We run panel-handling cells in our customers' factories. We own the machines and pay for every repair.
For all new cells we want one six-axis industrial robot arm, delivered with its floor plate and a vacuum gripper for panels.

1. Volume is 1,500 a year, at a works cost of no more than €30,000 each without the control cabinet.
2. It carries 165 kg at a reach of 2,651 mm to the wrist centre. Heavy tools may put the load's centre 250 mm ahead of the tool face and 200 mm off its axis.
3. Stacks stand opposite each other, so it must reach straight behind itself turning either way. The three main axes make at least 95°/s, the wrist axes 130°/s.
4. It returns to a taught point within ±0.5 mm.
5. The gripper holds a dry, flat 20 kg panel on edge at 5 m/s², and lets go on command.
6. Each cell has four M20 anchors, 960 × 860 mm apart, and clear floor of 1,250 × 1,150 mm about their centre.
7. The tool face follows ISO 9409-1-125-6-M10.
8. Supply is 400 V at 5 kW mean, and air at 6 bar through an 8 mm hose. The drives stand in our cabinet; all lines to it part at the robot.
9. The complete machine weighs no more than 1,500 kg.
10. Halls are dusty, at 5 to 40 °C, and run three shifts. Routine greasing is done from outside.
11. The end of the arm is what gets hit. Two fitters must exchange it on site within a shift and leave the rest assembled.
12. ISO 10218-1 applies. If the control fails, the three main axes must still be stopped mechanically at the ends of their travel.
13. The maker is a foundry and machine shop with sheet-metal work. It can't grind or lap gear teeth, and sends castings out for ageing.

The designer's answer:

**Holding 165 kg three metres out**

The shoulder decides this machine. I put it 285 mm ahead of the swivel axis and 650 mm up, with a lower arm of 1,150 mm. The wrist centre lies 1,225 mm ahead of the elbow and 250 mm above it. With the lower arm leaning 76° and the wrist level with the elbow, the reach is 285 + 1,150 sin 76° + 1,250 = 2,651 mm.

Once the help described below is counted, the pose that decides the drive is about 60° of lean. The load gives 165 × 9.81 × 2.70 m = 4.4 kN m. I estimate the arm's own masses at 4.7, and a dipped forearm adds about 0.2. That makes 9.3 kN m, held for as long as the robot waits.

A 35 N m motor on a 203.5:1 reducer gives 35 × 203.5 × 0.85 = 6.05 kN m. The reducer is rated at 7.0, is 395 mm across and weighs 102 kg. I don't want a larger one, so something else must carry a third of the load. A counterweight on a 0.6 m tail would need 3,700 / (9.81 × 0.6 × sin 60°) = 730 kg, which the mass limit rules out. A nitrogen spring beside the arm weighs about 20 kg. It is anchored 248 mm below the shoulder and pinned 732 mm above it. At 60° it pushes 20.6 kN on a lever of 178 mm, or 3.7 kN m, and leaves the drive 5.6. A spring rated 5% weaker would leave the drive under 0.1 to spare in a 5 °C hall. The margin is thin, and it steers the materials above the shoulder.

The elbow needs about 4.2 kN m, of which the load is 165 × 9.81 × 1.76 m = 2.8. Its drive gives 28.6 × 192.75 × 0.85 = 4.7. The swivel carries no weight. I estimate 2,750 kg m² at full stretch, so its peak of 7.84 kN m reaches 110°/s in about 0.7 s.

**Iron low down, aluminium beyond the elbow**

At 1,500 a year the links are sand castings. Welded boxes would need jigs and long welds every time, while a pattern's cost spreads over the run. Base, turret and lower arm are ductile iron, the cheaper metal, because their weight lies low or close to the shoulder. The lower arm is a hollow box with 14 mm walls.

The elbow casting weighs about 35 kg in aluminium A356. In iron it would gain some 56 kg, or 56 × 9.81 × 1.1 m = 0.6 kN m at the shoulder, and I have only about 0.4 left. So elbow housing and forearm are A356 and go out for ageing, which the cost aim has to bear. The small wrist castings are iron again, for strong threads and bearing seats in little room.

**Three wrist drives through one forearm**

Motors at the wrist would be simplest. But three of 10 kg there add about 0.3 kN m at the shoulder, and put plugs and encoders where collisions happen. I set them above the elbow. Spur gears of 44 and 48 teeth drive three concentric shafts: a Ø55 tube for the roll, a Ø32 tube for the bend and a bar just under Ø16 for the twist. The roll reducer sits at the forearm's tip and the bend reducer in a drum on the wrist's right. Mitre gears and a pair of 52-tooth gears in the left arm of the fork take the twist past the bend axis to its own reducer.

With the load at its limits, roll and bend each see 165 × 9.81 × 0.521 m = 843 N m, plus about 45 from the hand, against 1,000 rated. The twist sees 324 against 600.

The two inner drives end in sliding splines. Nine M10 screws release the wrist, and the long shafts stay in the forearm. The outer tube runs through its seals at π × 0.055 × 3,530 / 60 = 10.2 m/s, so the seals are FKM and their tracks are hardened and ground.

The shop can't finish hardened teeth by grinding or lapping. I therefore use straight mitre teeth, milled, case-hardened and superfinished, and give every mesh 0.2 mm of backlash so that it still runs free if the quench moves it by 0.1. Buying in spiral gears would cost more. The price is noise and earlier wear at top speed. At the swivel that backlash is worth 0.2 / 130 / 34.6 × 2,651 = 0.12 mm at full reach.

**More than a full turn, and still a stop**

The swivel covers ±180° and is stopped at ±181°. That is 362°, so a fixed lug can't work. A Ø60 dog under the turret pushes a swinging lever aside, and the lever comes to rest on one of two steel rings backed by cast lugs. The drive's peak is 7,840 / 0.262 = 30 kN at the dog's radius. The lever meets the dog at a slant, which makes it about 36 kN, and 36,000 × 59.5 / 21,200 = 101 MPa in the dog.

In a crash the ring flattens and is renewed. With the load at the tool face, ½ × 2,500 × 1.92² gives 4.6 kJ, for which I estimate 28 mm of crush. With the load 250 mm further out it is 5.1 kJ. The crush and the dog's stress at that energy, with the drive perhaps still pushing, must be worked out before release. Shoulder and elbow meet polyurethane buffers.

The cables pass through the hollow swivel reducer, in a liner of 72 mm bore. From a clamp in the base to a hood on the turret they lie loose over a metre of length, so that each twists by itself. Above it the bundle is sleeved, and clamped on the turret, the lower arm and the elbow. It ends at two heavy-duty sockets and an air inlet on the base's rear plate. The motors are wound for 400 V, since the shoulder's needs most of that at 3,730 rpm.

**The panel gripper**

Slotted aluminium profiles carry four Ø80 suction cups. At −0.8 bar they hold 4 × 5,027 mm² × 0.08 = 1,610 N. A 20 kg panel on edge, with a friction of 0.5 and a safety factor of 2, needs 20 × 14.8 × 2 / 0.5 = 1,185 N. I allow for 25 kg, which needs 1,480. A second valve blows the panel off.

**Building and repairing it**

Reducers, motors, bearings, gas spring and valves are bought. Each reducer brings the main bearing of its joint. Assembly runs upward from the floor plate: swivel unit, shoulder, lower arm, elbow. Forearm and wrist are built on the bench and bolted on. The balancer is pinned on empty and then charged. All motors unbolt from outside, but the two lower wrist motors come out only after the upper one and the upper stop's buffer with its plate.

**Against the brief**

- *Cost:* not costed; the parts list has yet to be priced against the €30,000. Iron castings, straight milled teeth and bought reducers serve it.
- *Load and reach:* reach met; load to be tested. By calculation the shoulder needs 5.6 of its rated 6.05 kN m, but the masses are estimates. A spring charged at 20 °C also pushes about 5% less in a 5 °C hall, which takes the drive to 5.8. That it holds isn't shown until the parts above the shoulder are weighed and the sum is repeated.
- *Swivel:* met, ±180°.
- *Speed:* geared for 110°/s on the main axes and 145 to 240°/s at the wrist. The motors hold rated torque only to 1,500 rpm, so three-shift cycles are to be tested.
- *Repeatability:* to be tested.
- *Panel:* met by calculation; release to be tested.
- *Floor:* met in size, 1,100 × 1,000 mm on the given anchors; their pull in an emergency stop is still to be calculated.
- *Tool face:* met. The six M10 on Ø125, the Ø160 rim, the Ø10 pin hole and the Ø80 centring recess follow the standard. The flange is 24 mm thick, so that the heads of its own screws lie 0.5 mm below the recess; at 18 mm a Ø80 spigot would hit them. The gripper's spigot is Ø80 to match.
- *Supply:* voltage, air and plugs met; 5 kW mean to be tested.
- *Mass:* about 1,335 kg by estimate, to be weighed.
- *Environment and greasing:* 18 outside ports, met; dust and life to be tested.
- *Wrist exchange:* the joint allows it; the time is to be tested.
- *Safety:* missed at the elbow's upper stop. Every motor has a brake, and all three main axes have stops at both ends. Conformity is to be assessed and crashes tested. The weak spot is that upper stop. Its cast fin sees about 110 MPa at the drive's peak, and a full-speed crash may double that, past the 180 MPa yield. The housing must then be inspected and perhaps replaced. A stop that may break protects nobody, so before release the fin must become a steel one, and with the housing behind it stand a crash at full speed and full load. The force of that crash has to be worked out, then the fin's seat and the gearbox wall that takes the thrust, which is only 12 mm thick and also holds the twist shaft's bearing. The model still has the cast fin. A steel one adds about 3 kg at 1.2 m from the shoulder, or 0.04 kN m, and at 5 °C the shoulder has about 0.2 left. The shoulder's two stops and the elbow's lower one need the same crash sum first, for their buffers and the castings behind them.

Some edges where milling runs out into cast skin stay square and need a file before painting.

design.py (build123d, millimetres) builds the pieces and their assembly, and ends with product, the parts list, where each made piece names the folder of its shop programs. Its other words: bodies: what moves as one, the first standing still; joins: how the copies of a body hold; joints: a tree, each at 0 in the pose drawn; stops: copies that meet at the end of a range; loops: pins that close a linkage; couples: gears, screws, belts and cables; followers: pushed along until they touch; order: each copy with the way it comes from, and how far; show: about six seconds of the product at work; stands: false if it is held, hung or bolted down; mounted: what a wall, door or bench holds; pushed: stays until it is moved on; yearly: how many are made in a year; spec: the ratings, loads, sizes and flows of such a product; drives: what moves each axis; tools: tool points with their payload; harnesses: wires and cables with their ends, holds and runs, cut to length. Part 1 of 5:

FILE: design.py
"""Six-axis floor robot, 165 kg at 2,651 mm, on its floor plate, with a vacuum gripper for panels.

Each link has its own frame on its axis: x forward, y to the robot's left, z up.
"""
import math
from collections import namedtuple
from functools import cache, partial

from build123d import *


# ---------------------------------------------------------------- axes
J2_X, J2_Z = 285, 650  # shoulder, from the swivel axis and the mounting face
ARM_L = 1150  # shoulder to elbow
FORE_Z, FORE_L = 250, 1225  # forearm axis above the elbow; elbow to wrist centre
HAND_L = 231  # wrist centre to tool face
POSE = {"J1": -63, "J2": 7, "J3": -41, "J4": -52, "J5": -18, "J6": -17}
RANGE = {"J1": (-180, 180), "J2": (-60, 76), "J3": (-82.5, 170), "J4": (-205, 205), "J5": (-120, 120), "J6": (-200, 200)}
SPEED = {"J1": 110, "J2": 110, "J3": 110, "J4": 175, "J5": 145, "J6": 240}

# ---------------------------------------------------------------- shop standards
STOCK = 3  # on cast faces that are machined
DRAFT = 1.5
PLAY, MILLED_PLAY = 0.04, 0.15  # off a spigot or shaft in its H7 bore; off the base's, which the stop's lugs keep from the grinding wheel
TIGHT, SLIP = 0.02, 0.02  # off a bore for a ring that is pressed; on one for a ring that slides
LEAD, EDGE_BREAK = 0.8, 0.4  # lead-in chamfer; chamfer on a cut edge that a hand meets
Thread = namedtuple("Thread", "pitch core clear head key")
M = {3: Thread(0.5, 2.5, 3.4, 5.5, 2.5), 4: Thread(0.7, 3.3, 4.5, 7, 3), 5: Thread(0.8, 4.2, 5.5, 8.5, 4), 6: Thread(1, 5, 6.6, 10, 5),
     8: Thread(1.25, 6.8, 9, 13, 6), 10: Thread(1.5, 8.5, 11, 16, 8), 12: Thread(1.75, 10.2, 13.5, 18, 10),
     16: Thread(2, 14, 17.5, 24, 14), 20: Thread(2.5, 17.5, 22, 30, 17)}
Clip = namedtuple("Clip", "groove t wide")
SHAFT_CLIP = {30: Clip(28.6, 1.5, 3.5), 50: Clip(47, 2, 5.1)}  # DIN 471
BORE_CLIP = {62: Clip(65, 2, 5), 80: Clip(83.5, 2.5, 6)}  # DIN 472
SNAP_RING = Clip(43.2, 1.5, 2.3)  # SB 42
CORD, CORD_GROOVE = 2, (2.7, 1.5)  # O-rings, and their groove's width and depth
Key = namedtuple("Key", "form wide high long depth")  # DIN 6885; form A has round ends, B square ones
GEAR_KEY, MITRE_KEY, TRANSFER_KEY = Key("A", 4, 4, 10, 2.5), Key("B", 5, 5, 12, 3), Key("A", 8, 7, 18, 4)  # the tubes' walls take only the smallest
DOWEL_D, DOWEL_L, DOWEL_LEAD = 10, 30, 2  # ISO 8734, m6 in H7
DOWEL_HOLE = DOWEL_L / 2 + 2
DIAMOND = (14, 8)  # the diagonals of a diamond pin's flats: they leave lands of 2.5, which bear 0.04 either way in the holes' distance
GAUGE_HOLE = (6, 8)  # one on each side of every joint: a two-pin gauge drops into the pair at the axis's zero

# ---------------------------------------------------------------- bought units
# Cycloidal reducer, from the case's mounting face, +z toward the motor. hub: the carrier; out: its output face; room: for the crank gears.
Reducer = namedtuple("Reducer", "od pilot pcd count m flange nose spigot room out hub recess bore out_pcd group step out_m crank sun ratio rated kg")
RV1 = Reducer(440, 383, 415, 16, 12, 45, 20, 20, 72, 75, 320, 180, 138, 250, 4, 24, 16, 112, 76, 34.6, 3136, 80)
RV2 = Reducer(395, 345, 371, 24, 12, 45, 40, 20, 42, 95, 300, 170, 60, 240, 6, 15, 16, 88, 25, 203.5, 7000, 102)
RV3 = Reducer(325, 280, 304, 16, 12, 45, 35, 20, 42, 90, 245, 130, 60, 190, 5, 19, 16, 76, 25, 192.75, 4900, 57)
RV45 = Reducer(208, 172, 191, 12, 8, 24, 20, 14, 32, 50, 146, 92, 40, 124, 3, 28, 10, 50, 22, 121, 1000, 13)
RV6 = Reducer(183, 148, 167, 12, 8, 20, 12, 14, 31, 38, 124, 60, 22, 92, 2, 60, 10, 37, 10, 81, 600, 9)
CRANK_GEAR = (2, 12)  # gap over the carrier, face width
SPIGOT_H = 6  # of a link, in the carrier's recess
# Servo motor, from its flange face, the shaft along +z. frame, brake, encoder: where each ends behind the flange.
Motor = namedtuple("Motor", "side corner pilot pcd m flange frame brake encoder shaft key_w key_h rated peak kw amps mm2 plug kg")
BIG = Motor(180, 230, 114.3, 200, 12, 18, 150, 190, 225, 32, 10, 3, 28.6, 71.5, 4.5, 18, 4, 23, 24)
LONG = BIG._replace(frame=180, brake=220, encoder=255, rated=35, peak=87.6, kw=5.5, amps=22, mm2=6, plug=40, kg=28)
SMALL = Motor(130, 168, 110, 145, 8, 14, 115, 150, 188, 24, 8, 3, 11.5, 28.7, 1.8, 9, 2.5, 23, 10)
MOTOR_COLLAR, MOTOR_SHAFT, MOTOR_PILOT = 14, 58, 5
MOTOR_OFF = 67  # a coaxial motor's flange behind its reducer's mounting face
ENCODER_D, SOCKET_H = 96, 16
EFFICIENCY = 0.85
Bearing = namedtuple("Bearing", "name bore od width grams")
B61901, B61806, B61910 = Bearing("61901", 12, 24, 6, 11), Bearing("61806-2RS", 30, 42, 7, 26), Bearing("61910", 50, 72, 12, 130)
B6202, B6206, B6010 = Bearing("6202-2RS", 15, 35, 11, 45), Bearing("6206", 30, 62, 16, 200), Bearing("6010", 50, 80, 16, 260)
B61916, B61824 = Bearing("61916", 80, 110, 16, 380), Bearing("61824", 120, 150, 16, 540)
SLEEVE_SEAL, FORK_SEAL, GEARBOX_SEAL = (100, 120, 10), (80, 100, 10), (55, 72, 8)
# Two bushes lift the J6 shaft's whirling speed over 4,800 rpm; it runs at 3,240. Pressing closes their bores from 16.04 to 16.00, over a shaft of 15.94.
STEADY, STEADY_PLAY, STEADY_DEPTHS = (16, 20, 16), 0.06, (270, 80)  # from the J5 shaft's rear and front
Clamp = namedtuple("Clamp", "bore across along high pitch m")
CABLE_CLAMP, HOSE_CLAMP = Clamp(33, 70, 30, 49, 52, 6), Clamp(26, 58, 30, 44, 40, 8)
BUFFER_D, BUFFER_H, BUFFER_M, BUFFER_STUD = 75, 50, 10, 15

# ---------------------------------------------------------------- floor plate and base
PLATE = (1100, 1000, 25)
PLATE_AT = (90, -140)
ANCHORS, ANCHOR_HOLE = (960, 860), 26
FOOT_X, FOOT_W, FOOT_H, FOOT_R = (-450, 295), 500, 42, 45
FOOT_RELIEF = (300, 230, 12, 12)  # between the feet: along, across, high, deep; behind it the rim closes on the floor plate
FOOT_HOLES = [(x, side * y) for x, y in ((250, 160), (210, 210), (-210, 210), (-250, 210)) for side in (1, -1)]
FOOT_DOWELS, FOOT_DOWEL_D = [(230, 185), (230, -185)], 20
BOX_X, BOX_W, BOX_H, BOX_TAPER, BOX_WALL = (-438, 280), 476, 226, 5, 15
SCALLOPS = [(275, 228, 100), (-230, 245, 80)]  # clear the foot bolts
NECK_D, NECK_FLOOR = 326, 205
WINDOW_Z = 128
FRONT_WINDOW, FRONT_COVER = (110, 80), (160, 130)
REAR_WINDOW, REAR_COVER = (320, 100), (364, 140)
COVER_T, CONNECTOR_T, COVER_EDGE = 3, 6, 10
GASKET_T, GASKET_SQUEEZED, PAPER_T = 1.5, 1.25, 0.5  # rubber under covers, paper under the cable sleeve
CLAMP_RIB = (192, 0, 128, 20)  # x, y and z of the trunk's clamp, which faces the front window, and the rib's thickness
J1_DRAIN = (60, 237, 78)  # the grease outlet under the reducer: its angle and height, and the radius at which it rises
# J1's swinging stop: a dog under the turret pushes a lever aside until, a degree past either end of the range, it meets a steel ring on a polyurethane core,
# which a cast lug backs. The ring bears the drive's 7,840 N m (36 kN at the dog, 100 MPa in it) unharmed. In a crash it is the ring that gives, and is renewed:
# it flattens by 28 at 130 to 190 kN and takes the loaded arm's 4.6 kJ, while the dog stays under 420 MPa and still stands behind the lever
DOG_R, DOG_L, DOG_D, DOG_DEPTH, DOG_BOSS, DOG_SUNK = 262, 70, 60, 80, 104, (20, 7)
LEVER_X, LEVER_L, LEVER_ENDS, LEVER_SWING = -385, 146, (35, 18), 27
LEVER_REST, LEVER_PAD = 90, (34, 75)  # the pad's radius, and the depth of the pivot's boss
LEVER_T, LEVER_PLAY = 23, 0.5  # faced on both sides, as rolled plate varies by more than the play under the pivot's head
CRUSH_RING, CRUSH_GAP, CRUSH_LUG, CRUSH_ANGLE = (90, 16, 40), 2, (60, 50), 117  # tube, wall and length; the lug along and across the thrust; the thrust's way
DAMPER_WASHER = (13, 37, 3)
# Four M20 threads for swivel hoist rings of 2 t, or shipping brackets; folded, with J2 at -60 and J3 at -80, the robot's weight lies between them
LIFT_X, LIFT_Z, LIFT_THREAD, LIFT_BOSS = (105, -368), 182, 30, (48, 46)

# ---------------------------------------------------------------- turret
J1_FACE, J2_FACE = 320, 60  # the reducers' mounting faces: z and y
CHEEK_Y = (108, 250)
CHEEK_IN = [(J2_X, J2_Z, 196), (-150, 462, 118), (-208, 369, 60), (345, 387, 78)]  # circles (x, z, r) of the inner face
CHEEK_OUT = [(J2_X, J2_Z - 20, 125), (-25, 440, 95), (-68, 368, 55), (315, 383, 70)]
DECK_Z = (314, 432)
DECK_PLAN = [(-261, 170, 35), (-251, -240, 170), (124, -240, 200), (198, -139, 40), (407, -118, 48), (415, 170, 35)]
SHROUD = [(0, 57), (209, 57), (212, 108), (206, 150, 70), (160, 256, 14), (134, 256, 7), (121, 130, 6), (0, 130)]  # (r, y) round the J2 motor
CHEEK_POCKET = ([(195, 462, 24), (50, 640, 30), (-150, 485, 47), (-205, 458, 20)], [(200, 455, 30), (75, 565, 30), (-62, 465, 30), (-88, 438, 20)])  # its mouth and its floor
DECK_POCKET, TURRET_WALL = [(242, -108, 20), (386, -98, 25), (388, 140, 60), (366, 222, 30), (242, 222, 20)], 22  # from below
DECK_ROOM = [(-236, 102, 30), (-228, -218, 150), (110, -218, 178), (182, -118), (222, -100, 20), (222, 222, 25), (-95, 222, 40)]  # the gear room above the reducer's screws
DECK_ROOM_Z = 353
CHIMNEY = [(246, 126, 16), (382, 126, 16), (358, 208, 24), (246, 208, 16)]  # from the deck's pocket into the shroud
SHROUD_ROOM = [(140, 126, 8), (193, 126, 8), (186, 158, 30), (162, 208, 6), (146, 208, 6)]  # (r, y)
CABLE_WAY = (0, 520, 56)  # x, z and diameter, through the cheek
J1_MOTOR_ANGLE, J1_MOTOR_Z = 215, 422
# The lower arm meets a buffer a degree past its range: its weight puts 21 kN on it, 5 MPa, and the lug bears the drive's peak on top of that.
STOP_R, STOP_Y, STOP_OFF, STOP_ANGLES = 225, 50, 175, (77, -61)
STOP_TAPER, STOP_LEAN = 3, 5  # as the arm's side
STOP_LUG = [(0, -43), (46, -43), (56, 70), (0, 70)]  # behind the buffer, and from it toward the axis
STOP_GUSSET = [(0, -46, 2), (49, -46, 4), (62, 108, 30), (-4, 192), (-25, 105), (0, 52, 20)]
SLEEVE_OD, SLEEVE_ID, SLEEVE_FLANGE, SLEEVE_PCD, SLEEVE_L = 100, 88, (134, 8), 118, 182
LINER_ID, LINER_OD, LINER_L, LINER_SEAT, LINER_RIM = 72, 84, 238, 20, (97, 12)  # keeps the cables off the sleeve's rim and the cast hole; its rim passes the seal
# A hood on the deck closes the cable passage, and its grommet grips the trunk; the flange has a flat beside the J1 motor
HOOD_ID, HOOD_OD, HOOD_H, HOOD_T, HOOD_FLANGE, HOOD_PCD, HOOD_FLAT = 106, 114, 30, 4, 174, 160, 64
GROMMET = (27, 40, 50, 5)  # bore, groove, rim, and the thickness of each lip
J1_WHEEL_Z, J1_WHEEL_BORE, J1_WHEEL_PCD, J1_WHEEL_WEB = 366, 130, 156, 10
J1_BEARING_Z, J1_RELIEF = 392, (142, 2)  # the floor touches the outer ring only; inner ring and gear run clear of it and of the seal

# ---------------------------------------------------------------- lower arm
ARM_PARTING, ARM_BACK, ARM_WALL, ARM_CORNER = -48, -98, 14, 34
# z, depth to the front, left face, depth to the back, which is drawn in where the wrist motors pass
ARM_ROWS = [(90, 142, 98, 142), (250, 127, 100, 127), (410, 116, 100, 116), (570, 108, 96, 107), (730, 100, 68, 92), (890, 94, 28, 75), (1050, 102, 20, 78)]
ARM_RIGHT = -88
ARM_ROOM = (262, 948)
ARM_HUBS = (184, 150)
ARM_WINDOWS, ARM_WINDOW_D = (360, 560), 76  # core holes
ARM_LID_D, ARM_LID_PCD = 120, 100
BRACKET_Z, BRACKET_W, BRACKET_FOOT, BRACKET_T = 850, 56, 70, 6
LONG_REACH, SHORT_REACH = 170, 75  # up the brackets' legs
STRIKER_AT, STRIKER = (-76, 920), (36, 84, 36)  # x and z of its face; its depth, its length along the arm, and the y at which it ends
FIN_T, FIN_TOP, SHELF, SHELF_PLAN = 30, 274, [(154, 98, 8), (246, 98, 8), (262, 126), (262, 143), (112, 143)], [(100, -20), (240, -95), (270, -95)]
BUFFER_PLATE_T, BUFFER_PLATE_SUNK, BUFFER_PLATE_HOLES = 16, 7, [(-26, 0), (13, 0)]

# ---------------------------------------------------------------- balancer
BALANCER_Y, ANCHOR_DROP, PIN_RISE = -180, 248, 732
EYE_D, EYE_W, EYE_BORE, EYE_L, EYE_SHANK = 80, 25, 35, 70, 44
STUD_D, STUD_PITCH, STUD_L = 28, 1.5, 29
PIN_DEPTH, PIN_HEAD = 40, (48, 8)
LEVER_PIN_SUNK = EYE_W - LEVER_T - LEVER_PLAY  # the stop lever turns on the same pin as the rod ends, set so much deeper
CAN_OD, CAN_L = 114, 653
CAN_ID, CAN_FOOT, GUIDE_L, PISTON_L, OVERTRAVEL = 100, 14, 40, 25, 4
ROD_D, LOCKNUT_H = 40, 10
DUST_OD, DUST_WALL, DUST_L, DUST_TOP = 122, 2, 185, 4

# ---------------------------------------------------------------- gears
# Each mesh has twice BACKLASH, so that it runs free with the 0.1 by which the quench may move it: 0.12 mm at full reach from J1, 1.2 arcmin at the flange from J6.
MODULE, BACKLASH, PRESSURE = 2, 0.1, 20
J1_TEETH, J1_FACE_W = (27, 130), 22
WRIST_TEETH, WRIST_FACE_W, WHEEL_STEP = (44, 48), 10, 17
TRANSFER_TEETH = 52
Mitre = namedtuple("Mitre", "module teeth face bore front back")
SMALL_MITRE, LARGE_MITRE = Mitre(2.5, 20, 10, 15, 19, 34), Mitre(3, 24, 11, 30, 35, 64)  # front and back of the hub, from the apex
# A shim behind each mitre gear sets its mesh: 0.7 to 1.5 in steps of 0.1, picked with the shaft pushed back on its circlip, as the teeth push it.
# A small mitre gear slides on over two keys (55 MPa at the peak of 21.8 N m) and stands NOSE_GAP beyond its shaft, so that the end screw clamps it on any shim;
# at 10 kN the clamp alone carries 13 N m, 1.5 times the rated torque.
SHIM_T, NOSE_GAP, KEY_GAP, MITRE_SCREW, MITRE_WASHER = 1, 0.5, 0.3, (5, 16), (22, 3)
Splines = namedtuple("Splines", "module teeth long runout")
J5_SPLINES, J6_SPLINES, SPLINE_PLAY = Splines(1, 28, 15, 16), Splines(0.5, 24, 18, 13), 0.02
STUB_D, STUB_COLLAR, STUB_END, STUB_MOUTH, SPLINE_PILOT = 18, (20, 2), 108, 14, 8
WHEEL_HUBS = {"J6": (12, 24, 2), "J5": (30, 33, 6), "J4": (50, 57, 5)}  # bore, and the diameter and length of the boss
# A gear's ground bore, by its shaft. The spur gears are shrunk on: at the loose end of IT6, friction still carries 36 N m or more, against peaks of 24.3.
HUB_BORE = {12: 11.97, 15: 15.01, 30: 29.97, 50: 49.97}
CROSS_BEARINGS, TRANSFER_Y = (38, 70), 95
CLIP_END = {30: 3.8, 50: 5.5}  # shaft beyond a gear, for its circlip
FLOAT = 1  # end room of a sliding ring: the aluminium forearm grows 0.3 more than the shafts in 40 K

# ---------------------------------------------------------------- elbow housing and forearm
J3_FACE = 58
GEARBOX_X, GEARBOX_WALL, LOBE_R = (262, 335), 12, 82
WRIST_MOTOR_ANGLES = {"J4": 206, "J5": 90, "J6": -26}  # round the forearm axis, from +y toward +z
ELBOW_RING = [(0, 55), (169, 55), (165, 140, 60), (147, 207, 10), (125, 207, 6), (121, 128, 6), (0, 128)]  # (r, y) round the J3 motor
WEB_Y = (62, 205)
WEB_IN = [(0, 0, 158), (282, 108, 52), (284, 300, 48)]
WEB_OUT = [(10, 5, 122), (262, 122, 45), (268, 245, 45)]
BAY_Y, BAY_FLOOR = 167, [(-40, 172), (14, 172), (81, 143)]  # the wrist motors' bay: its side, and (x, z) along its floor
BAY_FILLET, CHIN_FILLET = 10, 30  # where the web meets the gearbox, behind it and under it
MOTOR_FACE = (147, 45)  # behind each wrist motor's pilot: a square, with corners of the back-facing cutter's radius
INSERT = (12, 1.25, 12)  # steel bushes for the wrist motors' screws: outer thread, pitch, length; they strip at 55 kN, over a preload of 30
WEB_POCKET, WEB_WALL = [(174, 16, 13), (270, 124, 16), (218, 150, 22), (120, 150, 22)], 22
GEAR_HOLLOW, GEARBOX_FLANGE = [(140, -75, 24), (140, -15, 22), (62, 118, 22)], 37  # circles (y, z, r) beside the lobes, behind the flange
ROOT_T, ROOT_PILOT = 24, 170
BAFFLE_D, BAFFLE_L, BAFFLE_T, BAFFLE_PCD, BAFFLE_HUB = 148, 8, 4, 158, (90, 21)  # carries the J4 shaft, and keeps the grease out of the forearm
ROOT_HOLES = [(side * y, z) for y, z in ((45, -111), (136, -87), (146, -8), (101, 55), (44, 147)) for side in (1, -1)]
ROOT_DOWEL, ROOT_WASHER = (0, -106), (13, 24, 2.5)
FORE_ROWS = [(96, 400), (86, 480, 300), (73, 780, 300), (82, 885, 80), (104, 928, 20)]  # (r, x) of the tube
FLARE_END, FORE_WALL = 440, 11
J4_FACE = 970
HOSE_POST_X = 800

# ---------------------------------------------------------------- wrist
J5_FACE, J6_FACE = -102, 169
WRIST_NECK_R, WRIST_HUB_R, WRIST_FLANGE_T = 51, 62, 16
FORK_Y = (66, 92, 113)  # gear arm: inner face, gear floor, cover face
FORK_R, FORK_COVER_T = 73, 5
DRUM_R, DRUM_WALL, DRUM_RIM, DRUM_PLATE = 126, 12, -93, 16
EAR_HOLES, EAR_T = [(133, z) for z in (-51, -19, 19, 51)], 44
EAR_DOWELS = [(144, -35), (144, 35)]
CAP_D, CAP_PCD, CAP_RIM, CAP_H = 208, 186, 6, 18
FLANGE_D, FLANGE_PCDS, FLANGE_RECESS = 160, (125, 96), (80, 6)
J6_DRAIN = (133, -11, 24, 6)  # the grease outlet in the rim: its angle and height, the radius at which it leaves the spigot, and its bore
PLUG_NECK = (13, 16)  # brings the J5 grease outlet up through the cap: across its flats, and the hole for it
PINION_HUB, END_WASHER = 38, (38, 4)

# ---------------------------------------------------------------- services on the elbow and in the base
PANEL_ANGLE, PANEL_FOOT, PANEL_NECK, PANEL_Y, PANEL_L = 42, (-28, 34), (-50, 70, 12), (-135, 305), 150
AIR_UNIT_AT, VALVE_BOX_AT, VALVE_BOX = (-60, 105), (238, 84), (130, 130, 65)
PANEL_CLAMPS = [(-55, 112), (60, 112)]
AIR_UNIT_HOLES, VALVE_BOX_PITCH = [(-58, 0), (-18, 0)], (80, 100)
Socket = namedtuple("Socket", "at size pitch poles")  # heavy-duty housings
SOCKETS = {"Power socket": Socket((-101, 24), 24, 130, "24 x 40 A 690 V, two earth terminals"), "Signal socket": Socket((-101, -24), 16, 103, "40 x 10 A")}
SOCKET_W, SOCKET_CUT, SOCKET_PITCH, SOCKET_END = 43, 35, 32, 9  # across: flange, cut-out and screws; from a screw to the cut-out
BOARD_AT, BOARD, BOARD_PITCH, STANDOFF_L = (20, 0), (96, 76, 1.6), (86, 66), 12
CELL_AT, CELL_L, AIR_INLET_AT, AIR_INLET_D, EARTH_AT = (104, 0), 61, (150, 0), 14, (147, 34)
BASE_EARTH_AT, EARTH_WASHER_T, LUG_T = (0, -64), 1, 1

# ---------------------------------------------------------------- gripper
ADAPTER_L, ADAPTER_ANGLE, ADAPTER_TUBE, ADAPTER_T, ADAPTER_FOOT = 120, 33, (90, 8), 12, (176, 130)  # the tube leaves its weld a land of 9.5 inside the screws' heads
CELL, CORE, SLOT = 40, 6.8, (8.2, 4.3, 20, 12.2)  # slot-8 profile: slot width, lip, inside width, depth
BEAM_X, BEAM_CELLS = (-370, 130), 3
LEG_X, LEG_Y, LEG_L = (-305, 105), (0, 150), 170
CUP_D, CUP_H = 80, 48
ADAPTER_BOLTS, ADAPTER_BRACKETS = [(-65, 0), (65, 0)], (-70, 70)
DRIVER_D = 12  # the way for a key through the foot to each tool screw
PAD_D, PAD_T = 32, 8  # bridge the slots under the bolts' heads
ANGLE_W, ANGLE_T, ANGLE_HOLE = 36, 6, 26  # corner brackets behind the beam
SLOT_NUT = (14, 22, 1, 9)  # width, length, and from and to what depth it fills the slot
PUMP_X, PUMP, PUMP_BOLTS = -175, (150, 100, 125), [(-50, 0), (50, 0)]


# ================================================================ frames and features
X, Y, Z = Vector(1, 0, 0), Vector(0, 1, 0), Vector(0, 0, 1)


def sin(degrees):
    return math.sin(math.radians(degrees))


def cos(degrees):
    return math.cos(math.radians(degrees))


def tan(degrees):
    return math.tan(math.radians(degrees))


def polar(r, degrees):
    return (r * cos(degrees), r * sin(degrees))


def circle_of(pcd, count, start=None):
    """A bolt circle; unless told otherwise its holes straddle the x axis."""
    return [polar(pcd / 2, (180 / count if start is None else start) + k * 360 / count) for k in range(count)]


def corners(w, h):
    return [(sx * w / 2, sy * h / 2) for sx, sy in ((1, 1), (-1, 1), (-1, -1), (1, -1))]


def facing(way, x=0, y=0, z=0):
    """The plane through a point that looks along one of the axes."""
    return Plane((x, y, z), x_dir=Y if way.X else X, z_dir=way)


def back(plane, offset=0):
    """That plane, moved along its normal and looking the other way."""
    return Plane(plane.offset(offset).origin, x_dir=plane.x_dir, z_dir=-plane.z_dir)


def spot(plane, u, v, w=0, turn=0):
    return Plane(plane.location * Pos(u, v, w) * Rot(0, 0, turn))


def hull(circles, plane=Plane.XY):
    """The face inside a band round circles (u, v, r), listed anticlockwise."""
    normals = [math.degrees(math.atan2(b[1] - a[1], b[0] - a[0]) - math.acos((a[2] - b[2]) / math.dist(a[:2], b[:2])))
               for a, b in zip(circles, [*circles[1:], circles[0]])]
    rim = lambda c, angle: Vector(c[:2]) + Vector(polar(c[2], angle))
    edges = []
    for k, c in enumerate(circles):
        enter, leave = normals[k - 1], normals[k]
        edges.append(Edge.make_three_point_arc(rim(c, enter), rim(c, enter + (leave - enter) % 360 / 2), rim(c, leave)))
        edges.append(Edge.make_line(rim(c, leave), rim(circles[(k + 1) % len(circles)], leave)))
    return plane * Face(Wire(edges))


def outline(points, plane=Plane.XY):
    """A face through corners (u, v), or (u, v, radius) where they are rounded."""
    with BuildSketch() as sketch:
        with BuildLine():
            Polyline(*(p[:2] for p in points), close=True)
        make_face()
        for u, v, radius in (p for p in points if len(p) == 3):
            fillet(sketch.vertices().sort_by_distance((u, v, 0))[0], radius)
    face = sketch.face()
    return plane * (face if face.normal_at().Z > 0 else -face)


def oblong(w, h, r, plane=Plane.XY):
    return hull([(u, v, r) for u, v in corners(w - 2 * r, h - 2 * r)], plane)


def disc(d, plane=Plane.XY):
    return Face(Wire.make_circle(d / 2, plane))


def turned(profile, plane=Plane.XY, mode=Mode.ADD):
    """Revolves a profile (r, height) about the plane's normal."""
    section = outline(profile, Plane(plane.origin, x_dir=plane.x_dir, z_dir=-plane.y_dir))
    return revolve(section, Axis(plane.origin, plane.z_dir), mode=mode)


def band(bore, od, low, high):
    return [(bore / 2, low), (od / 2, low), (od / 2, high), (bore / 2, high)]


# Machined features; each plane looks out of the metal.
# Seat: a round cut with its floor on the plane; cored: open as cast; keep: a spigot left standing; fit: a bore with a lead-in.
Seat = namedtuple("Seat", "name at d high cored keep fit", defaults=(0, 0, False))
Flat = namedtuple("Flat", "name at w h high")
Groove = namedtuple("Groove", "name at d high through keep corner", defaults=(0, 0))  # cut sideways: from a bore, or with keep from outside a flange; with corner it is square
Holes = namedtuple("Holes", "name at points d deep m thread pitch", defaults=(0, 0, 0))
FLAT_CORNER = 10


def tapped(name, at, points, m, thread):
    return Holes(name, at, points, M[m].core, thread + 2 * M[m].pitch, m, thread, M[m].pitch)


def tapped_through(name, at, points, m, wall):
    return tapped(name, at, points, m, wall + 2.5 * M[m].pitch)


def grease_port(at, deep):
    return Holes("grease port", at, [(0, 0)], 9, deep, 10, 11, 1)


def dowel_holes(at, points, name="dowels"):
    return Holes(name, at, points, DOWEL_D, DOWEL_HOLE)


def gauge_hole(way, x, y, z):
    return Holes("gauge", facing(way, x, y, z), [(0, 0)], *GAUGE_HOLE)


def buffer_seat(at):
    return tapped("buffer", at, [(0, 0)], BUFFER_M, BUFFER_STUD + 3)


def pin_seat(at, deep=PIN_DEPTH + 1, face_d=96, d=EYE_BORE):
    return [Seat("pivot face", at, face_d, 2 * STOCK), Seat("pin bore", at.offset(-deep), d, deep, fit=True),
            tapped("pin screw", at.offset(-deep), [(0, 0)], 12, 20)]


def machine(*groups):
    """Takes the listed features off the part being built."""
    for cut in (cut for group in groups for cut in group):
        if isinstance(cut, Holes):
            r = cut.d / 2
            mouth = [(r, -cut.thread), (cut.m / 2, -cut.thread), (cut.m / 2, 2)] if cut.m else [(r, 2)]
            hole = turned([(0, -cut.deep - r / tan(59)), (r, -cut.deep), *mouth, (0, 2)], mode=Mode.PRIVATE)
            add([spot(cut.at, *p) * hole for p in cut.points], mode=Mode.SUBTRACT)
        elif isinstance(cut, Flat):
            extrude(oblong(cut.w, cut.h, FLAT_CORNER, cut.at), cut.high, mode=Mode.SUBTRACT)
        elif isinstance(cut, Groove) and cut.corner:
            extrude(oblong(cut.d, cut.d, cut.corner, cut.at), cut.high, mode=Mode.SUBTRACT)
        elif isinstance(cut, Groove):
            turned(band(cut.keep, cut.d, 0, cut.high), cut.at, Mode.SUBTRACT)
        else:
            r, k, h = cut.d / 2, cut.keep / 2, cut.high
            wall = [(r, h - LEAD), (r + LEAD, h)] if cut.fit else [(r, h)]
            spigot = [(k - LEAD, h), (k, h - LEAD)] if k else [(0, h)]
            turned([(k, 0), (r, 0), *wall, *spigot], cut.at, Mode.SUBTRACT)


def case_holes(rv):
    return circle_of(rv.pcd, rv.count)


def carrier_holes(rv):
    """Three groups, between the crankshafts."""
    return [polar(rv.out_pcd / 2, third + (k - (rv.group - 1) / 2) * rv.step) for third in (0, 120, 240) for k in range(rv.group)]


def case_screw(rv, aluminium):
    """Its length: it goes about 1.5 diameters into iron, and 2.5 into aluminium."""
    return 5 * math.floor((rv.flange + (2.7 if aluminium else 1.7) * rv.m) / 5)


def case_seat(rv, at, face_d, cored, high=2 * STOCK, aluminium=False):
    """What a housing needs for a reducer's case: face, pilot bore and tapped holes."""
    return [Seat("reducer face", back(at), face_d, high, rv.pilot - 16),
            Seat("reducer pilot", back(at, rv.room), rv.pilot, rv.room, cored, fit=True),
            tapped("reducer case", back(at), case_holes(rv), rv.m, case_screw(rv, aluminium) - rv.flange + 3)]


def carrier_seat(rv, at, face_d, wall, cored=0, play=PLAY):
    """What a link needs for a reducer's carrier: face, spigot and through holes."""
    face = at.offset(-rv.out)
    return [Seat("spigot top", face.offset(SPIGOT_H), face_d, 2 * STOCK, cored),
            Seat("carrier face and spigot", face, face_d, SPIGOT_H, keep=rv.recess - play),
            Holes("carrier screws", face, carrier_holes(rv), M[rv.out_m].clear, wall + 1)]


def motor_seat(motor, at, wall, high=2 * STOCK):
    return [Seat("motor face", at, motor.corner + 4, high, motor.pilot - 16),
            Seat("motor pilot", at.offset(-wall), motor.pilot, wall, motor.pilot - 16, fit=True),
            tapped_through("motor screws", at, circle_of(motor.pcd, 4), motor.m, wall)]


def line_bore(rv, at):
    """The motor's pilot, bored from the reducer's side so that the two run in line."""
    return Seat("motor pilot", back(at, MOTOR_OFF + STOCK + 1), BIG.pilot, MOTOR_OFF + STOCK + 1 - rv.room, BIG.pilot - 16, fit=True)


def side(y):
    """The (x, z) plane of a link at that y, seen from the robot's right."""
    return facing(-Y, y=y)


def place(frame, *point):
    return list((frame * Pos(*point)).position) if point else list(frame.position)


def heading(frame, *way):
    return list((frame * Pos(*(way or (0, 0, 1)))).position - frame.position)


BASE = Pos(0, 0, PLATE[2])
TURRET = BASE * Rot(0, 0, POSE["J1"])
ARM = TURRET * Pos(J2_X, 0, J2_Z) * Rot(0, POSE["J2"], 0)
ELBOW = ARM * Pos(0, 0, ARM_L) * Rot(0, -POSE["J3"], 0)
FOREARM = ELBOW * Pos(0, 0, FORE_Z)
WRIST = FOREARM * Pos(FORE_L, 0, 0) * Rot(POSE["J4"], 0, 0)
HAND = WRIST * Rot(0, -POSE["J5"], 0)
TOOL = HAND * facing(X, x=HAND_L).location * Rot(0, 0, POSE["J6"])

# Each reducer's frame, in the link that holds its case and in the link that holds its carrier.
J1_CASE = J1_CARRIER = facing(Z, z=J1_FACE)
J2_CASE, J2_CARRIER = facing(Y, J2_X, J2_FACE, J2_Z), facing(Y, y=J2_FACE)
J3_CASE, J3_CARRIER = facing(Y, y=J3_FACE), facing(Y, 0, J3_FACE, ARM_L)
J4_CASE, J4_CARRIER = facing(-X, x=J4_FACE), facing(-X, x=J4_FACE - FORE_L)
J5_CASE = J5_CARRIER = facing(Y, y=J5_FACE)
J6_CASE, J6_CARRIER = facing(-X, x=J6_FACE), facing(-Z, z=J6_FACE - HAND_L)


# ================================================================ base
def box_wall(x, sign):
    """The sloping front or rear wall of the base, at its window."""
    return Plane((x - sign * (WINDOW_Z - FOOT_H) * tan(BOX_TAPER), 0, WINDOW_Z), x_dir=sign * Y, z_dir=(sign * cos(BOX_TAPER), 0, sin(BOX_TAPER)))


FRONT_WALL, REAR_WALL = box_wall(BOX_X[1], 1), box_wall(BOX_X[0], -1)
FRONT_HOLES = corners(*(v - 2 * COVER_EDGE for v in FRONT_COVER))
REAR_HOLES = corners(*(v - 2 * COVER_EDGE for v in REAR_COVER)) + corners(REAR_COVER[0] / 3, REAR_COVER[1] - 2 * COVER_EDGE)
CLAMP_HOLES, HOSE_HOLES = (circle_of(clamp.pitch, 2, 0) for clamp in (CABLE_CLAMP, HOSE_CLAMP))
BASE_CLAMP = spot(facing(X, *CLAMP_RIB[:3]), 0, 0, turn=-90)
NECK_TOP = J1_FACE - RV1.out
LEVER_SEAT = facing(Z, LEVER_X, 0, NECK_TOP)
LEVER_FLANK = LEVER_SWING - math.degrees(math.asin((LEVER_ENDS[0] - LEVER_ENDS[1]) / LEVER_L))  # its angle on the ring
DAMPER_AT = Vector(LEVER_REST, LEVER_ENDS[0] + CRUSH_RING[0] / 2).rotate(Axis.Z, LEVER_FLANK)
DAMPER_SEATS = [spot(LEVER_SEAT, DAMPER_AT.X, sign * DAMPER_AT.Y, turn=sign * CRUSH_ANGLE) for sign in (-1, 1)]
LUG_OFF = (CRUSH_RING[0] + CRUSH_LUG[0]) / 2 - 1
LIFT_SEATS = [Plane((x, sign * (BOX_W / 2 - (LIFT_Z - FOOT_H) * tan(BOX_TAPER)), LIFT_Z), x_dir=-sign * X, z_dir=(0, sign * cos(BOX_TAPER), sin(BOX_TAPER)))
              for x in LIFT_X for sign in (1, -1)]
BASE_PORTS = [grease_port(Plane(Rot(0, 0, J1_DRAIN[0]) * facing(X, NECK_D / 2 + 1, 0, J1_DRAIN[1]).location), NECK_D / 2 + 1 - J1_DRAIN[2])]
BASE_SERVICE = [*BASE_PORTS, Holes("grease way", facing(Z, z=NECK_TOP + SPIGOT_H), [polar(J1_DRAIN[2], J1_DRAIN[0])], 12, NECK_TOP + SPIGOT_H - J1_DRAIN[1] + 5),
                *(tapped("hoist ring", at, [(0, 0)], 20, LIFT_THREAD) for at in LIFT_SEATS)]
BASE_STOP = [Flat("stop pad", spot(LEVER_SEAT, DAMPER_AT.X / 2, 0), DAMPER_AT.X + 4 * LEVER_PAD[0], 2 * DAMPER_AT.Y + LEVER_PAD[0], STOCK + 1),
             *pin_seat(LEVER_SEAT, PIN_DEPTH + LEVER_PIN_SUNK)[1:],
             *(cut for at in DAMPER_SEATS for cut in (Seat("ring seat", at, CRUSH_RING[0] + 2 * CRUSH_GAP, CRUSH_RING[2] + 1), tapped("damper", at, [(0, 0)], 12, 20))),
             gauge_hole(Y, 0, BOX_W / 2 - 150 * tan(BOX_TAPER), FOOT_H + 150)]
BASE_UNDER = [Flat("feet", facing(-Z, x=sum(FOOT_X) / 2), FOOT_X[1] - FOOT_X[0] + 20, FOOT_W + 20, STOCK + 1),
              Seat("seat of the carrier screws", facing(-Z, z=NECK_FLOOR), RV1.out_pcd + 36, 2 * STOCK, SLEEVE_ID - 10),
              tapped("cable clamp", BASE_CLAMP, CLAMP_HOLES, 6, 14)]
BASE_TOP = [*carrier_seat(RV1, J1_CARRIER, NECK_D + 14, NECK_TOP - NECK_FLOOR, SLEEVE_ID - 10, MILLED_PLAY),
            *(Seat("foot bolt face", facing(Z, x, y, FOOT_H - 2), 42, STOCK) for x, y in FOOT_HOLES),
            Holes("foot bolts", facing(Z, z=FOOT_H - 2), FOOT_HOLES, M[20].clear, FOOT_H),
            Holes("locating holes", facing(Z, z=FOOT_H), FOOT_DOWELS, FOOT_DOWEL_D, FOOT_H + 2),
            tapped("cable sleeve", facing(Z, z=NECK_TOP + SPIGOT_H), circle_of(SLEEVE_PCD, 4), 6, 14),
            tapped_through("front cover", FRONT_WALL, FRONT_HOLES, 6, BOX_WALL), tapped_through("connector plate and earth", REAR_WALL, [*REAR_HOLES, BASE_EARTH_AT], 6, BOX_WALL)]


def box_plan(inset, z):
    """The base's box at that height, with a scallop at each pair of bolts."""
    inset += (z - FOOT_H) * tan(BOX_TAPER)
    with BuildSketch() as plan:
        with Locations((sum(BOX_X) / 2, 0)):
            Rectangle(BOX_X[1] - BOX_X[0] - 2 * inset, BOX_W - 2 * inset)
        for x, y, r in SCALLOPS:
            with Locations((x, y), (x, -y)):
                Circle(r + inset, mode=Mode.SUBTRACT)
        fillet(plan.vertices(), 36 - inset)
    return Pos(0, 0, z) * plan.face()


@cache
def base_skin():
    with BuildPart() as skin:
        extrude(oblong(FOOT_X[1] - FOOT_X[0], FOOT_W, FOOT_R, facing(Z, sum(FOOT_X) / 2, 0, -STOCK)), FOOT_H + STOCK, taper=2)
        fillet(skin.edges().group_by(Axis.Z)[-1], 4)
        extrude(box_plan(0, FOOT_H), BOX_H - FOOT_H, taper=BOX_TAPER)
        fillet(skin.edges().group_by(Axis.Z)[-1], 16)
        fillet(skin.faces().filter_by(Plane.XY).sort_by(Axis.Z)[1].inner_wires()[0].edges(), 5)
        turned([(0, BOX_H - 5), (NECK_D / 2 + 16, BOX_H - 5), (NECK_D / 2 + 1, BOX_H + 4, 10), (NECK_D / 2, NECK_TOP + STOCK),
                (RV1.recess / 2 + 5, NECK_TOP + STOCK), (RV1.recess / 2 + STOCK, NECK_TOP + SPIGOT_H + STOCK), (0, NECK_TOP + SPIGOT_H + STOCK)])
        lug = DAMPER_AT + Vector(polar(LUG_OFF, CRUSH_ANGLE))
        pad = [(0, 0), (lug.X, -lug.Y), (DAMPER_AT.X, -DAMPER_AT.Y), (DAMPER_AT.X, DAMPER_AT.Y), (lug.X, lug.Y)]
        extrude(hull([(*at, LEVER_PAD[0] + 2) for at in pad], LEVER_SEAT.offset(-34)), 34 + STOCK, taper=3)
        for at in DAMPER_SEATS:
            extrude(oblong(*CRUSH_LUG, 18, spot(at, LUG_OFF, 0)), CRUSH_RING[2], taper=2)
    return skin.part


@cache
def base_room():
    with BuildPart() as room:
        extrude(box_plan(BOX_WALL, -10), BOX_H - 18 + 10, taper=BOX_TAPER)
        turned([(0, NECK_FLOOR - STOCK), (NECK_D / 2, NECK_FLOOR - STOCK), (NECK_D / 2 + 12, BOX_H), (0, BOX_H)], mode=Mode.SUBTRACT)
        extrude(oblong(140, CABLE_CLAMP.along + 14, 10, spot(BASE_CLAMP, -30, 0)), -CLAMP_RIB[3], mode=Mode.SUBTRACT)
        extrude(disc(LEVER_PAD[0] + 20, LEVER_SEAT), -LEVER_PAD[1], mode=Mode.SUBTRACT)
        for at in LIFT_SEATS:
            extrude(hull([(0, v, LIFT_BOSS[0] / 2) for v in (0, BOX_H - LIFT_Z)], at), -LIFT_BOSS[1], mode=Mode.SUBTRACT)
        extrude(disc(SLEEVE_ID, facing(Z, z=BOX_H - 40)), 80)
        for wall, size in ((FRONT_WALL, FRONT_WINDOW), (REAR_WALL, REAR_WINDOW)):
            extrude(oblong(*size, 15, wall.offset(-BOX_WALL - 5)), BOX_WALL + 10)
    return room.part


def foot_reliefs():
    along, across, high, deep = FOOT_RELIEF
    return [extrude(oblong(wide, 2 * high + 8, 10, facing(way, z=-4).offset(out - deep)), deep + 8)
            for way, out, wide in ((Y, FOOT_W / 2, along), (-Y, FOOT_W / 2, along), (X, FOOT_X[1], across))]


def make_base():
    rooms = [base_room(), *foot_reliefs()]
    with BuildPart() as base:
        add(base_skin())
        add(rooms, mode=Mode.SUBTRACT)
        machine(BASE_UNDER, BASE_TOP, BASE_STOP, BASE_SERVICE)
    return base.part


# ================================================================ turret
J1_CENTRES = MODULE * sum(J1_TEETH) / 2
SLEEVE_SEAL_SEAT = facing(-Z, z=J1_BEARING_Z + B61824.width + J1_RELIEF[1] + SLEEVE_SEAL[2])
J1_MOTOR = spot(facing(Z, z=J1_MOTOR_Z), *polar(J1_CENTRES, J1_MOTOR_ANGLE), turn=J1_MOTOR_ANGLE)
HOOD_SEAT, HOOD_HOLES = spot(facing(Z, z=J1_MOTOR_Z), 0, 0, turn=J1_MOTOR_ANGLE), circle_of(HOOD_PCD, 3)
J2_MOTOR, J3_MOTOR = J2_CASE.offset(MOTOR_OFF), J3_CASE.offset(MOTOR_OFF)
PIVOT_Y = BALANCER_Y + EYE_W / 2
ANCHOR = facing(-Y, J2_X, PIVOT_Y, J2_Z - ANCHOR_DROP)
DECK_TOP = Plane((0, CHEEK_Y[0], DECK_Z[1]), x_dir=X, z_dir=(0, -sin(DRAFT), cos(DRAFT)))
DECK_PAD, BRACKET_HOLES = spot(DECK_TOP, 50, -272), [(12, -15), (12, 15)]
J2_LUGS = [Plane(Pos(J2_X, 0, J2_Z) * Rot(0, angle, 0) * Pos(sign * STOP_OFF, STOP_Y, STOP_R) * Rot(0, -sign * STOP_LEAN, 0) * facing(-sign * X).location)
           for angle, sign in zip(STOP_ANGLES, (1, -1))]
J2_STOPS = [Plane(lug.origin, z_dir=lug.z_dir - Y * tan(STOP_TAPER)) for lug in J2_LUGS]
TURRET_PORTS = [*(grease_port(facing(Z, *spot(DECK_TOP, *at).origin), 43) for at in ((125, -185), (120, -62))),
                *(grease_port(Plane(Pos(J2_X, 0, J2_Z) * Rot(0, angle, 0) * Pos(0, 90, 211) * Rot(3.4, 0, 0)), 42) for angle in (-45, 75))]
DOG_SEAT = facing(-Z, DOG_R, 0, DECK_Z[0] + STOCK)
TURRET_GAUGES = [gauge_hole(Y, 0, CHEEK_Y[1], 360), gauge_hole(X, J2_X + 210, 72, J2_Z)]
TURRET_UNDER = [*case_seat(RV1, J1_CASE, RV1.od + 8, 130, 12),
                Seat("bearing seat", facing(-Z, z=J1_BEARING_Z + B61824.width), B61824.od - TIGHT, B61824.width, 100, fit=True),
                Seat("relief", SLEEVE_SEAL_SEAT.offset(SLEEVE_SEAL[2]), *J1_RELIEF, 100),
                Seat("seal seat", SLEEVE_SEAL_SEAT, SLEEVE_SEAL[1], SLEEVE_SEAL[2], 100, fit=True),
                Groove("hood seat", HOOD_SEAT, HOOD_FLANGE + 2, 10, HOOD_ID), *pin_seat(DOG_SEAT, DOG_DEPTH, DOG_D + 12, DOG_D)]
DECK_HOLES = tapped_through("accessory holes", facing(Z, 352, -25, DECK_Z[1]), corners(30, 90), 8, TURRET_WALL)
TURRET_REST = Seat("rest for the fixture", facing(Z, J2_X, CHEEK_Y[0] - 8, J2_Z + SHROUD[2][0] - 4), 120, 2 * STOCK)
TURRET_TOP = [*motor_seat(BIG, J1_MOTOR, J1_MOTOR_Z - J1_BEARING_Z + 1, 12), tapped("cable bracket", DECK_PAD, BRACKET_HOLES, 8, 13),
              *map(buffer_seat, J2_STOPS), *TURRET_PORTS, DECK_HOLES, tapped("hood", HOOD_SEAT, HOOD_HOLES, 5, 10)]
TURRET_RIGHT = [*case_seat(RV2, J2_CASE, RV2.od + 3, 98, STOCK + 1), line_bore(RV2, J2_CASE), *pin_seat(ANCHOR)]
TURRET_PADS = Holes("accessory holes", facing(Y, 0, CHEEK_Y[1], 460), [(-40, 10), (130, 10), (40, -20), (-40, -20)], M[8].core, TURRET_WALL + 3, 8, 14, M[8].pitch)
TURRET_LEFT = [*motor_seat(BIG, J2_MOTOR, MOTOR_OFF - RV2.room + 1), TURRET_PADS]


def stop_lug(face, span):
    """A buffer's post, on a gusset from the shroud; span: how much further the gusset goes, across the cheek's pocket."""
    rise = CHEEK_Y[0] - STOP_Y
    root, high = Plane(face.offset(rise * tan(STOP_TAPER)).origin + Y * rise, x_dir=-face.z_dir, z_dir=-Y), rise + BUFFER_D / 2 + 1
    inward = math.copysign(1, root.to_local_coords(J2_CASE.origin).Y)
    gusset = outline([(u, (v - span * (v < 0)) * inward, *r) for u, v, *r in STOP_GUSSET], root)
    with BuildPart() as lug:
        extrude(outline([(u, v * inward) for u, v in STOP_LUG], root), high, taper=STOP_TAPER)
        fillet(lug.edges().sort_by_distance(root.from_local_coords((20, STOP_LUG[0][1] * inward, high)))[0], BUFFER_D / 2)
        extrude(gusset, CHEEK_Y[0] - J2_FACE - 2, taper=STOP_TAPER)
        extrude(-gusset, 2, taper=STOP_TAPER)
    return lug.part


@cache
def turret_skin():
    lugs = [stop_lug(face, span) for face, span in zip(J2_LUGS, (0, 35))]
    with BuildPart() as cheek:
        loft([hull(CHEEK_IN, side(CHEEK_Y[0])), hull(CHEEK_OUT, side(CHEEK_Y[1]))])
        fillet(cheek.faces().sort_by(Axis.Y)[-1].edges(), 30)
    with BuildPart() as skin:
        extrude(outline(DECK_PLAN, facing(Z, z=DECK_Z[0])), 130)
        split(bisect_by=DECK_TOP, keep=Keep.BOTTOM)
        for end, radius in ((-1, 30), (0, 14)):
            fillet(skin.faces().sort_by(Axis.Z)[end].edges(), radius)
        split(bisect_by=side(CHEEK_Y[0] + 1), keep=Keep.TOP)
        add(cheek.part)
        split(bisect_by=facing(Z, z=DECK_Z[0]), keep=Keep.TOP)
        axis = facing(Y, J2_X, 0, J2_Z)
        turned([(0, SHROUD[-1][1]), (128, SHROUD[-1][1]), (134, 280), (0, 280)], axis, Mode.SUBTRACT)
        turned(SHROUD, axis)
        turned([(0, STOCK), (32, STOCK, 4), (39, PIVOT_Y - CHEEK_Y[0] - 1), (0, PIVOT_Y - CHEEK_Y[0] - 1)], ANCHOR)
        with BuildSketch(facing(-Y, J2_X, CHEEK_Y[0] + 2, DECK_Z[1] + 8)):
            RectangleRounded(130, 44, 6)
        extrude(amount=46, taper=3)
        add(lugs)
        turned([(0, -10), (RV2.pilot / 2 - STOCK, -10), (RV2.pilot / 2 - 4.5, RV2.room + 1), (BIG.pilot / 2 - 4, RV2.room + 1),
                (BIG.pilot / 2 - 5, CHEEK_Y[0] - J2_FACE), (BIG.pilot / 2 - 3, 80), (0, 80)], J2_CASE, Mode.SUBTRACT)
    return skin.part

@cache
def turret_rooms():
    """The gear room under the deck, and the hollows of deck, cheek and shroud."""
    with BuildPart() as gears:
        roof, shoulder = J1_BEARING_Z + 1, J1_BEARING_Z + B61824.width - STOCK
        turned([(0, 295), (RV1.pilot / 2 - STOCK, 295), (RV1.pilot / 2 - 5, roof), (B61824.od / 2 - 4, roof), (B61824.od / 2 - 4, shoulder),
                (53, shoulder), (53, 445), (0, 445)])
        extrude(disc(BIG.pilot - 8, J1_MOTOR.offset(-45)), 65)
        extrude(outline(DECK_ROOM, facing(Z, z=DECK_ROOM_Z)), roof - DECK_ROOM_Z)
    with BuildPart() as pocket:
        loft([hull(circles, side(y)) for circles, y in zip(CHEEK_POCKET, (CHEEK_Y[0] - 5, CHEEK_Y[1] - TURRET_WALL))])
        fillet(pocket.faces().sort_by(Axis.Y)[-1].edges(), 12)
        extrude(disc(2 * SHROUD[2][0] + 8, J2_CASE), CHEEK_Y[0] + TURRET_WALL - J2_FACE, mode=Mode.SUBTRACT)
        extrude(disc(CABLE_WAY[2], facing(Y, CABLE_WAY[0], CHEEK_Y[0], CABLE_WAY[1])), 150)
        turned(SHROUD_ROOM, facing(Y, J2_X, 0, J2_Z))
    with BuildPart() as hollow:
        extrude(outline(DECK_POCKET, facing(Z, z=295)), DECK_Z[1] - TURRET_WALL - 295, taper=2)
        fillet(hollow.faces().sort_by(Axis.Z)[-1].edges(), 8)
        extrude(disc(DOG_BOSS, DOG_SEAT.offset(30)), -DECK_Z[1] + DECK_Z[0] - 20, mode=Mode.SUBTRACT)
        extrude(disc(DOG_D - 10, DOG_SEAT.offset(20)), -DOG_DEPTH - 15)
        extrude(outline(CHIMNEY, facing(Z, z=DECK_ROOM_Z)), J2_Z - DECK_ROOM_Z)
        extrude(disc(2 * SHROUD_ROOM[-1][0] + 6, facing(Y, J2_X, 0, J2_Z)), CHEEK_Y[1], mode=Mode.SUBTRACT)
    return gears.part, hollow.part, pocket.part


def make_turret():
    with BuildPart() as turret:
        add(turret_skin())
        add(turret_rooms(), mode=Mode.SUBTRACT)
        machine(TURRET_UNDER, TURRET_TOP, TURRET_RIGHT, TURRET_LEFT, TURRET_GAUGES, [TURRET_REST])
    return turret.part


# ================================================================ lower arm
ARM_PIN = facing(-Y, 0, PIVOT_Y, PIN_RISE)
ARM_SCREW_Y = ARM_BACK + 22
ARM_LIDS = [facing(-Y, 0, ARM_BACK + 4, z) for z in ARM_WINDOWS]
ARM_PAD = facing(-Y, 0, ARM_BACK + 4, BRACKET_Z)
HUB_PAD = spot(spot(facing(-Y, 0, ARM_SCREW_Y, ARM_L), 0, 0, turn=15), 24, -32)
ARM_PORTS = [grease_port(facing(-Y, -12, ARM_SCREW_Y, z + 22), 55) for z in (0, ARM_L)]
ARM_GAUGES = [gauge_hole(X, ARM_HUBS[0] - 1, ARM_PARTING - 12, 0), gauge_hole(-X, 1 - ARM_HUBS[1], ARM_PARTING - 12, ARM_L)]
STRIKER_FACE = Plane((STRIKER_AT[0], 0, STRIKER_AT[1]), x_dir=-Z, z_dir=(-cos(DRAFT), sin(DRAFT), 0))
ARM_LEFT = [*carrier_seat(RV2, J2_CARRIER, RV2.pilot + 6, J2_FACE - RV2.out - ARM_SCREW_Y),
            *carrier_seat(RV3, J3_CARRIER, RV3.pilot + 6, J3_FACE - RV3.out - ARM_SCREW_Y)]
ARM_RIGHT_CUTS = [*(Seat("seat of the carrier screws", facing(-Y, 0, ARM_SCREW_Y, z), rv.out_pcd + 40, 2 * STOCK) for z, rv in ((0, RV2), (ARM_L, RV3))),
                  *pin_seat(ARM_PIN), *(tapped("lid", at, circle_of(ARM_LID_PCD, 4), 6, 11) for at in ARM_LIDS),
                  *(tapped("cable bracket", pad, BRACKET_HOLES, 8, 13) for pad in (ARM_PAD, HUB_PAD)), *ARM_PORTS]


def arm_section(z, ahead, left, behind, inset=0):
    """The beam across: a rounded box that leans in from the parting both ways."""
    r, y0, y1 = ARM_CORNER, ARM_RIGHT + ARM_CORNER - 8, left - ARM_CORNER
    front, rear = ([(half - r + 8 - 0.8, y0, r - 8), (half - r, ARM_PARTING, r), (half - r - (y1 - ARM_PARTING) * tan(3), y1, r)] for half in (ahead, behind))
    return hull([(x, y, r - inset) for x, y, r in front] + [(-x, y, r - inset) for x, y, r in rear[::-1]], facing(Z, z=z))


@cache
def arm_skin():
    with BuildPart() as skin:
        loft([arm_section(*row) for row in ARM_ROWS])
        for at, rv, r, clear in ((J2_CARRIER, RV2, ARM_HUBS[0], 216), (J3_CARRIER, RV3, ARM_HUBS[1], 172)):
            axis, face = facing(Y, z=at.origin.Z), at.origin.Y - rv.out + STOCK
            turned([(0, face - 4), (clear, face - 4, 20), (clear + 6, 120), (0, 120)], axis, Mode.SUBTRACT)
            turned([(0, ARM_BACK), (r - 4, ARM_BACK, 14), (r, ARM_PARTING), (r - 1, face, 3), (rv.recess / 2 + 5, face),
                    (rv.recess / 2 + STOCK, face + SPIGOT_H), (0, face + SPIGOT_H)], axis)
            turned([(0, ARM_BACK - 1), (rv.out_pcd / 2 + 30, ARM_BACK - 1), (rv.out_pcd / 2 + 25, ARM_SCREW_Y - STOCK, 4), (0, ARM_SCREW_Y - STOCK)], axis, Mode.SUBTRACT)
        turned([(0, STOCK), (31, STOCK, 4), (47, PIVOT_Y - ARM_RIGHT + 6, 14), (66, PIVOT_Y - ARM_RIGHT - 2), (0, PIVOT_Y - ARM_RIGHT - 2)], ARM_PIN)
        pad = facing(Y, STRIKER_AT[0] + ARM_PARTING * tan(DRAFT) + STRIKER[0] / 2, ARM_PARTING, STRIKER_AT[1])
        extrude(oblong(*STRIKER[:2], 5, pad), STRIKER[2] - ARM_PARTING, taper=DRAFT)
        extrude(oblong(*STRIKER[:2], 5, back(pad)), 10, taper=22)
        for lid in ARM_LIDS:
            extrude(disc(ARM_LID_D + 14, lid.offset(-10)), 10, taper=25)
        extrude(oblong(BRACKET_FOOT + 20, BRACKET_W + 16, 12, ARM_PAD.offset(-10)), 10, taper=25)
    return skin.part


@cache
def arm_room():
    with BuildPart() as room:
        loft([arm_section(*row, ARM_WALL) for row in ARM_ROWS])
        split(bisect_by=facing(Z, z=ARM_ROOM[0]), keep=Keep.TOP)
        split(bisect_by=facing(Z, z=ARM_ROOM[1]), keep=Keep.BOTTOM)
        for lid in ARM_LIDS:
            extrude(disc(ARM_WINDOW_D, lid.offset(-30)), 35)
    return room.part


def make_lower_arm():
    with BuildPart() as arm:
        add(arm_skin())
        add(arm_room(), mode=Mode.SUBTRACT)
        machine(ARM_LEFT, ARM_RIGHT_CUTS, ARM_GAUGES)
    return arm.part


# ================================================================ elbow housing
WRIST_CENTRES = MODULE * sum(WRIST_TEETH) / 2
LOBES = {joint: polar(WRIST_CENTRES, angle) for joint, angle in WRIST_MOTOR_ANGLES.items()}
GEARBOX_REAR, GEARBOX_FRONT = (facing(X, x, 0, FORE_Z) for x in GEARBOX_X)
WRIST_MOTORS = {joint: spot(GEARBOX_REAR, *at) for joint, at in LOBES.items()}
GEAR_ROOM = GEARBOX_X[1] - GEARBOX_X[0] - GEARBOX_WALL
ELBOW_PARTING = J3_FACE - STOCK
GEARBOX_TOP, GEARBOX_BOTTOM = WRIST_CENTRES + LOBE_R + 4, LOBES["J4"][1] - LOBE_R - 8
ROOF = Plane((sum(GEARBOX_X) / 2, ELBOW_PARTING, FORE_Z + GEARBOX_TOP), x_dir=X, z_dir=(0, -sin(DRAFT), cos(DRAFT)))
ROOF_HOLES = [(u, v - ELBOW_PARTING + 10) for u, v in corners(36, 70)]
CHIN = Plane((sum(GEARBOX_X) / 2, ELBOW_PARTING, FORE_Z + GEARBOX_BOTTOM), x_dir=X, z_dir=(0, -sin(DRAFT), -cos(DRAFT)))
J3_STOP = spot(CHIN, 0, ELBOW_PARTING + 10)
FIN_END = back(Plane(Rot(0, RANGE["J3"][1] + 1, 0) * Pos(0, 0, -ARM_L) * STRIKER_FACE.location), BUFFER_H + BUFFER_PLATE_T)
INSERT_SEATS = [seat for at in WRIST_MOTORS.values() for seat in (spot(back(at), *p) for p in circle_of(SMALL.pcd, 4))]
ELBOW_PADS = tapped_through("accessory holes", facing(Y, y=WEB_Y[1]), [(x, -z) for z in (58, 160) for x in (175, 213)], 8, WEB_WALL)
ELBOW_FIXTURE = [Holes("fixture", side(y), [(x, -v) for x, v in ELBOW_PADS.points[k:k + 2]], M[8].core, wall + 1)
                 for k, y, wall in ((0, WEB_Y[0], WEB_WALL), (2, -FIN_T / 2, FIN_T))]
ELBOW_PORTS = [grease_port(Plane(Rot(0, -70, 0) * Pos(0, 88, 167.6) * Rot(-2.4, 0, 0)), 32),
               grease_port(spot(CHIN, -10, 115), 36), grease_port(facing(-Y, ROOF.origin.X, LOBES["J4"][0] - LOBE_R - 2, FORE_Z + LOBES["J4"][1]), 30)]
ELBOW_RIGHT = [*case_seat(RV3, J3_CASE, RV3.od + 20, 98, STOCK + 1, aluminium=True), line_bore(RV3, J3_CASE), gauge_hole(-X, -168.2, 72, 0)]
ELBOW_LEFT = [*motor_seat(BIG, J3_MOTOR, MOTOR_OFF - RV3.room + 1), ELBOW_PADS, *ELBOW_PORTS]
ELBOW_FRONT = [Flat("forearm face", spot(GEARBOX_FRONT, 0, 24), 350, 330, 8),
               Seat("wheel room and forearm pilot", GEARBOX_FRONT.offset(-GEAR_ROOM), ROOT_PILOT, GEAR_ROOM, fit=True),
               *(Seat("pinion room", at.offset(GEARBOX_WALL), SMALL.pilot + 4, GEAR_ROOM, 94) for at in WRIST_MOTORS.values()),
               *(Seat("motor pilot", at.offset(-7), SMALL.pilot, GEARBOX_WALL + 7, 94, fit=True) for at in WRIST_MOTORS.values()),
               Seat("bearing seat", GEARBOX_REAR.offset(GEARBOX_WALL - B61901.width - FLOAT), B61901.od + SLIP, B61901.width + FLOAT, fit=True),
               *(Groove("motor face", at.offset(-6), MOTOR_FACE[0], 6, SMALL.pilot, corner=MOTOR_FACE[1]) for at in WRIST_MOTORS.values()),
               *(Holes("inserts", back(at), circle_of(SMALL.pcd, 4), 10.8, INSERT[2] + 9, INSERT[0], INSERT[2] + 6, INSERT[1]) for at in WRIST_MOTORS.values()),
               tapped("forearm screws", GEARBOX_FRONT, ROOT_HOLES, 12, 27), tapped("valve plate", ROOF, ROOF_HOLES, 8, 17),
               dowel_holes(GEARBOX_FRONT, [ROOT_DOWEL]), buffer_seat(J3_STOP), tapped("buffer plate", FIN_END, BUFFER_PLATE_HOLES, 6, 19)]


@cache
def stop_fin():
    """It stands on the gearbox's wall between the J4 and J6 motors, and on a shelf that also ties the gearbox to the web."""
    wall, top, web = GEARBOX_X[0], FIN_END.origin, WEB_Y[0] + 5
    with BuildPart() as fin:
        extrude(outline(SHELF, side(web)), web - SHELF_PLAN[-1][1])
        extrude(outline([*SHELF_PLAN, (SHELF_PLAN[-1][0], web), (SHELF_PLAN[0][0], web)]), FIN_TOP, mode=Mode.INTERSECT)
        extrude(outline([SHELF[-1], SHELF[-2], (wall, FIN_TOP), (top.X - 10, FIN_TOP), (top.X - 10, 180)], side(0)), FIN_T / 2, both=True)
        split(bisect_by=FIN_END, keep=Keep.BOTTOM)
    return fin.part
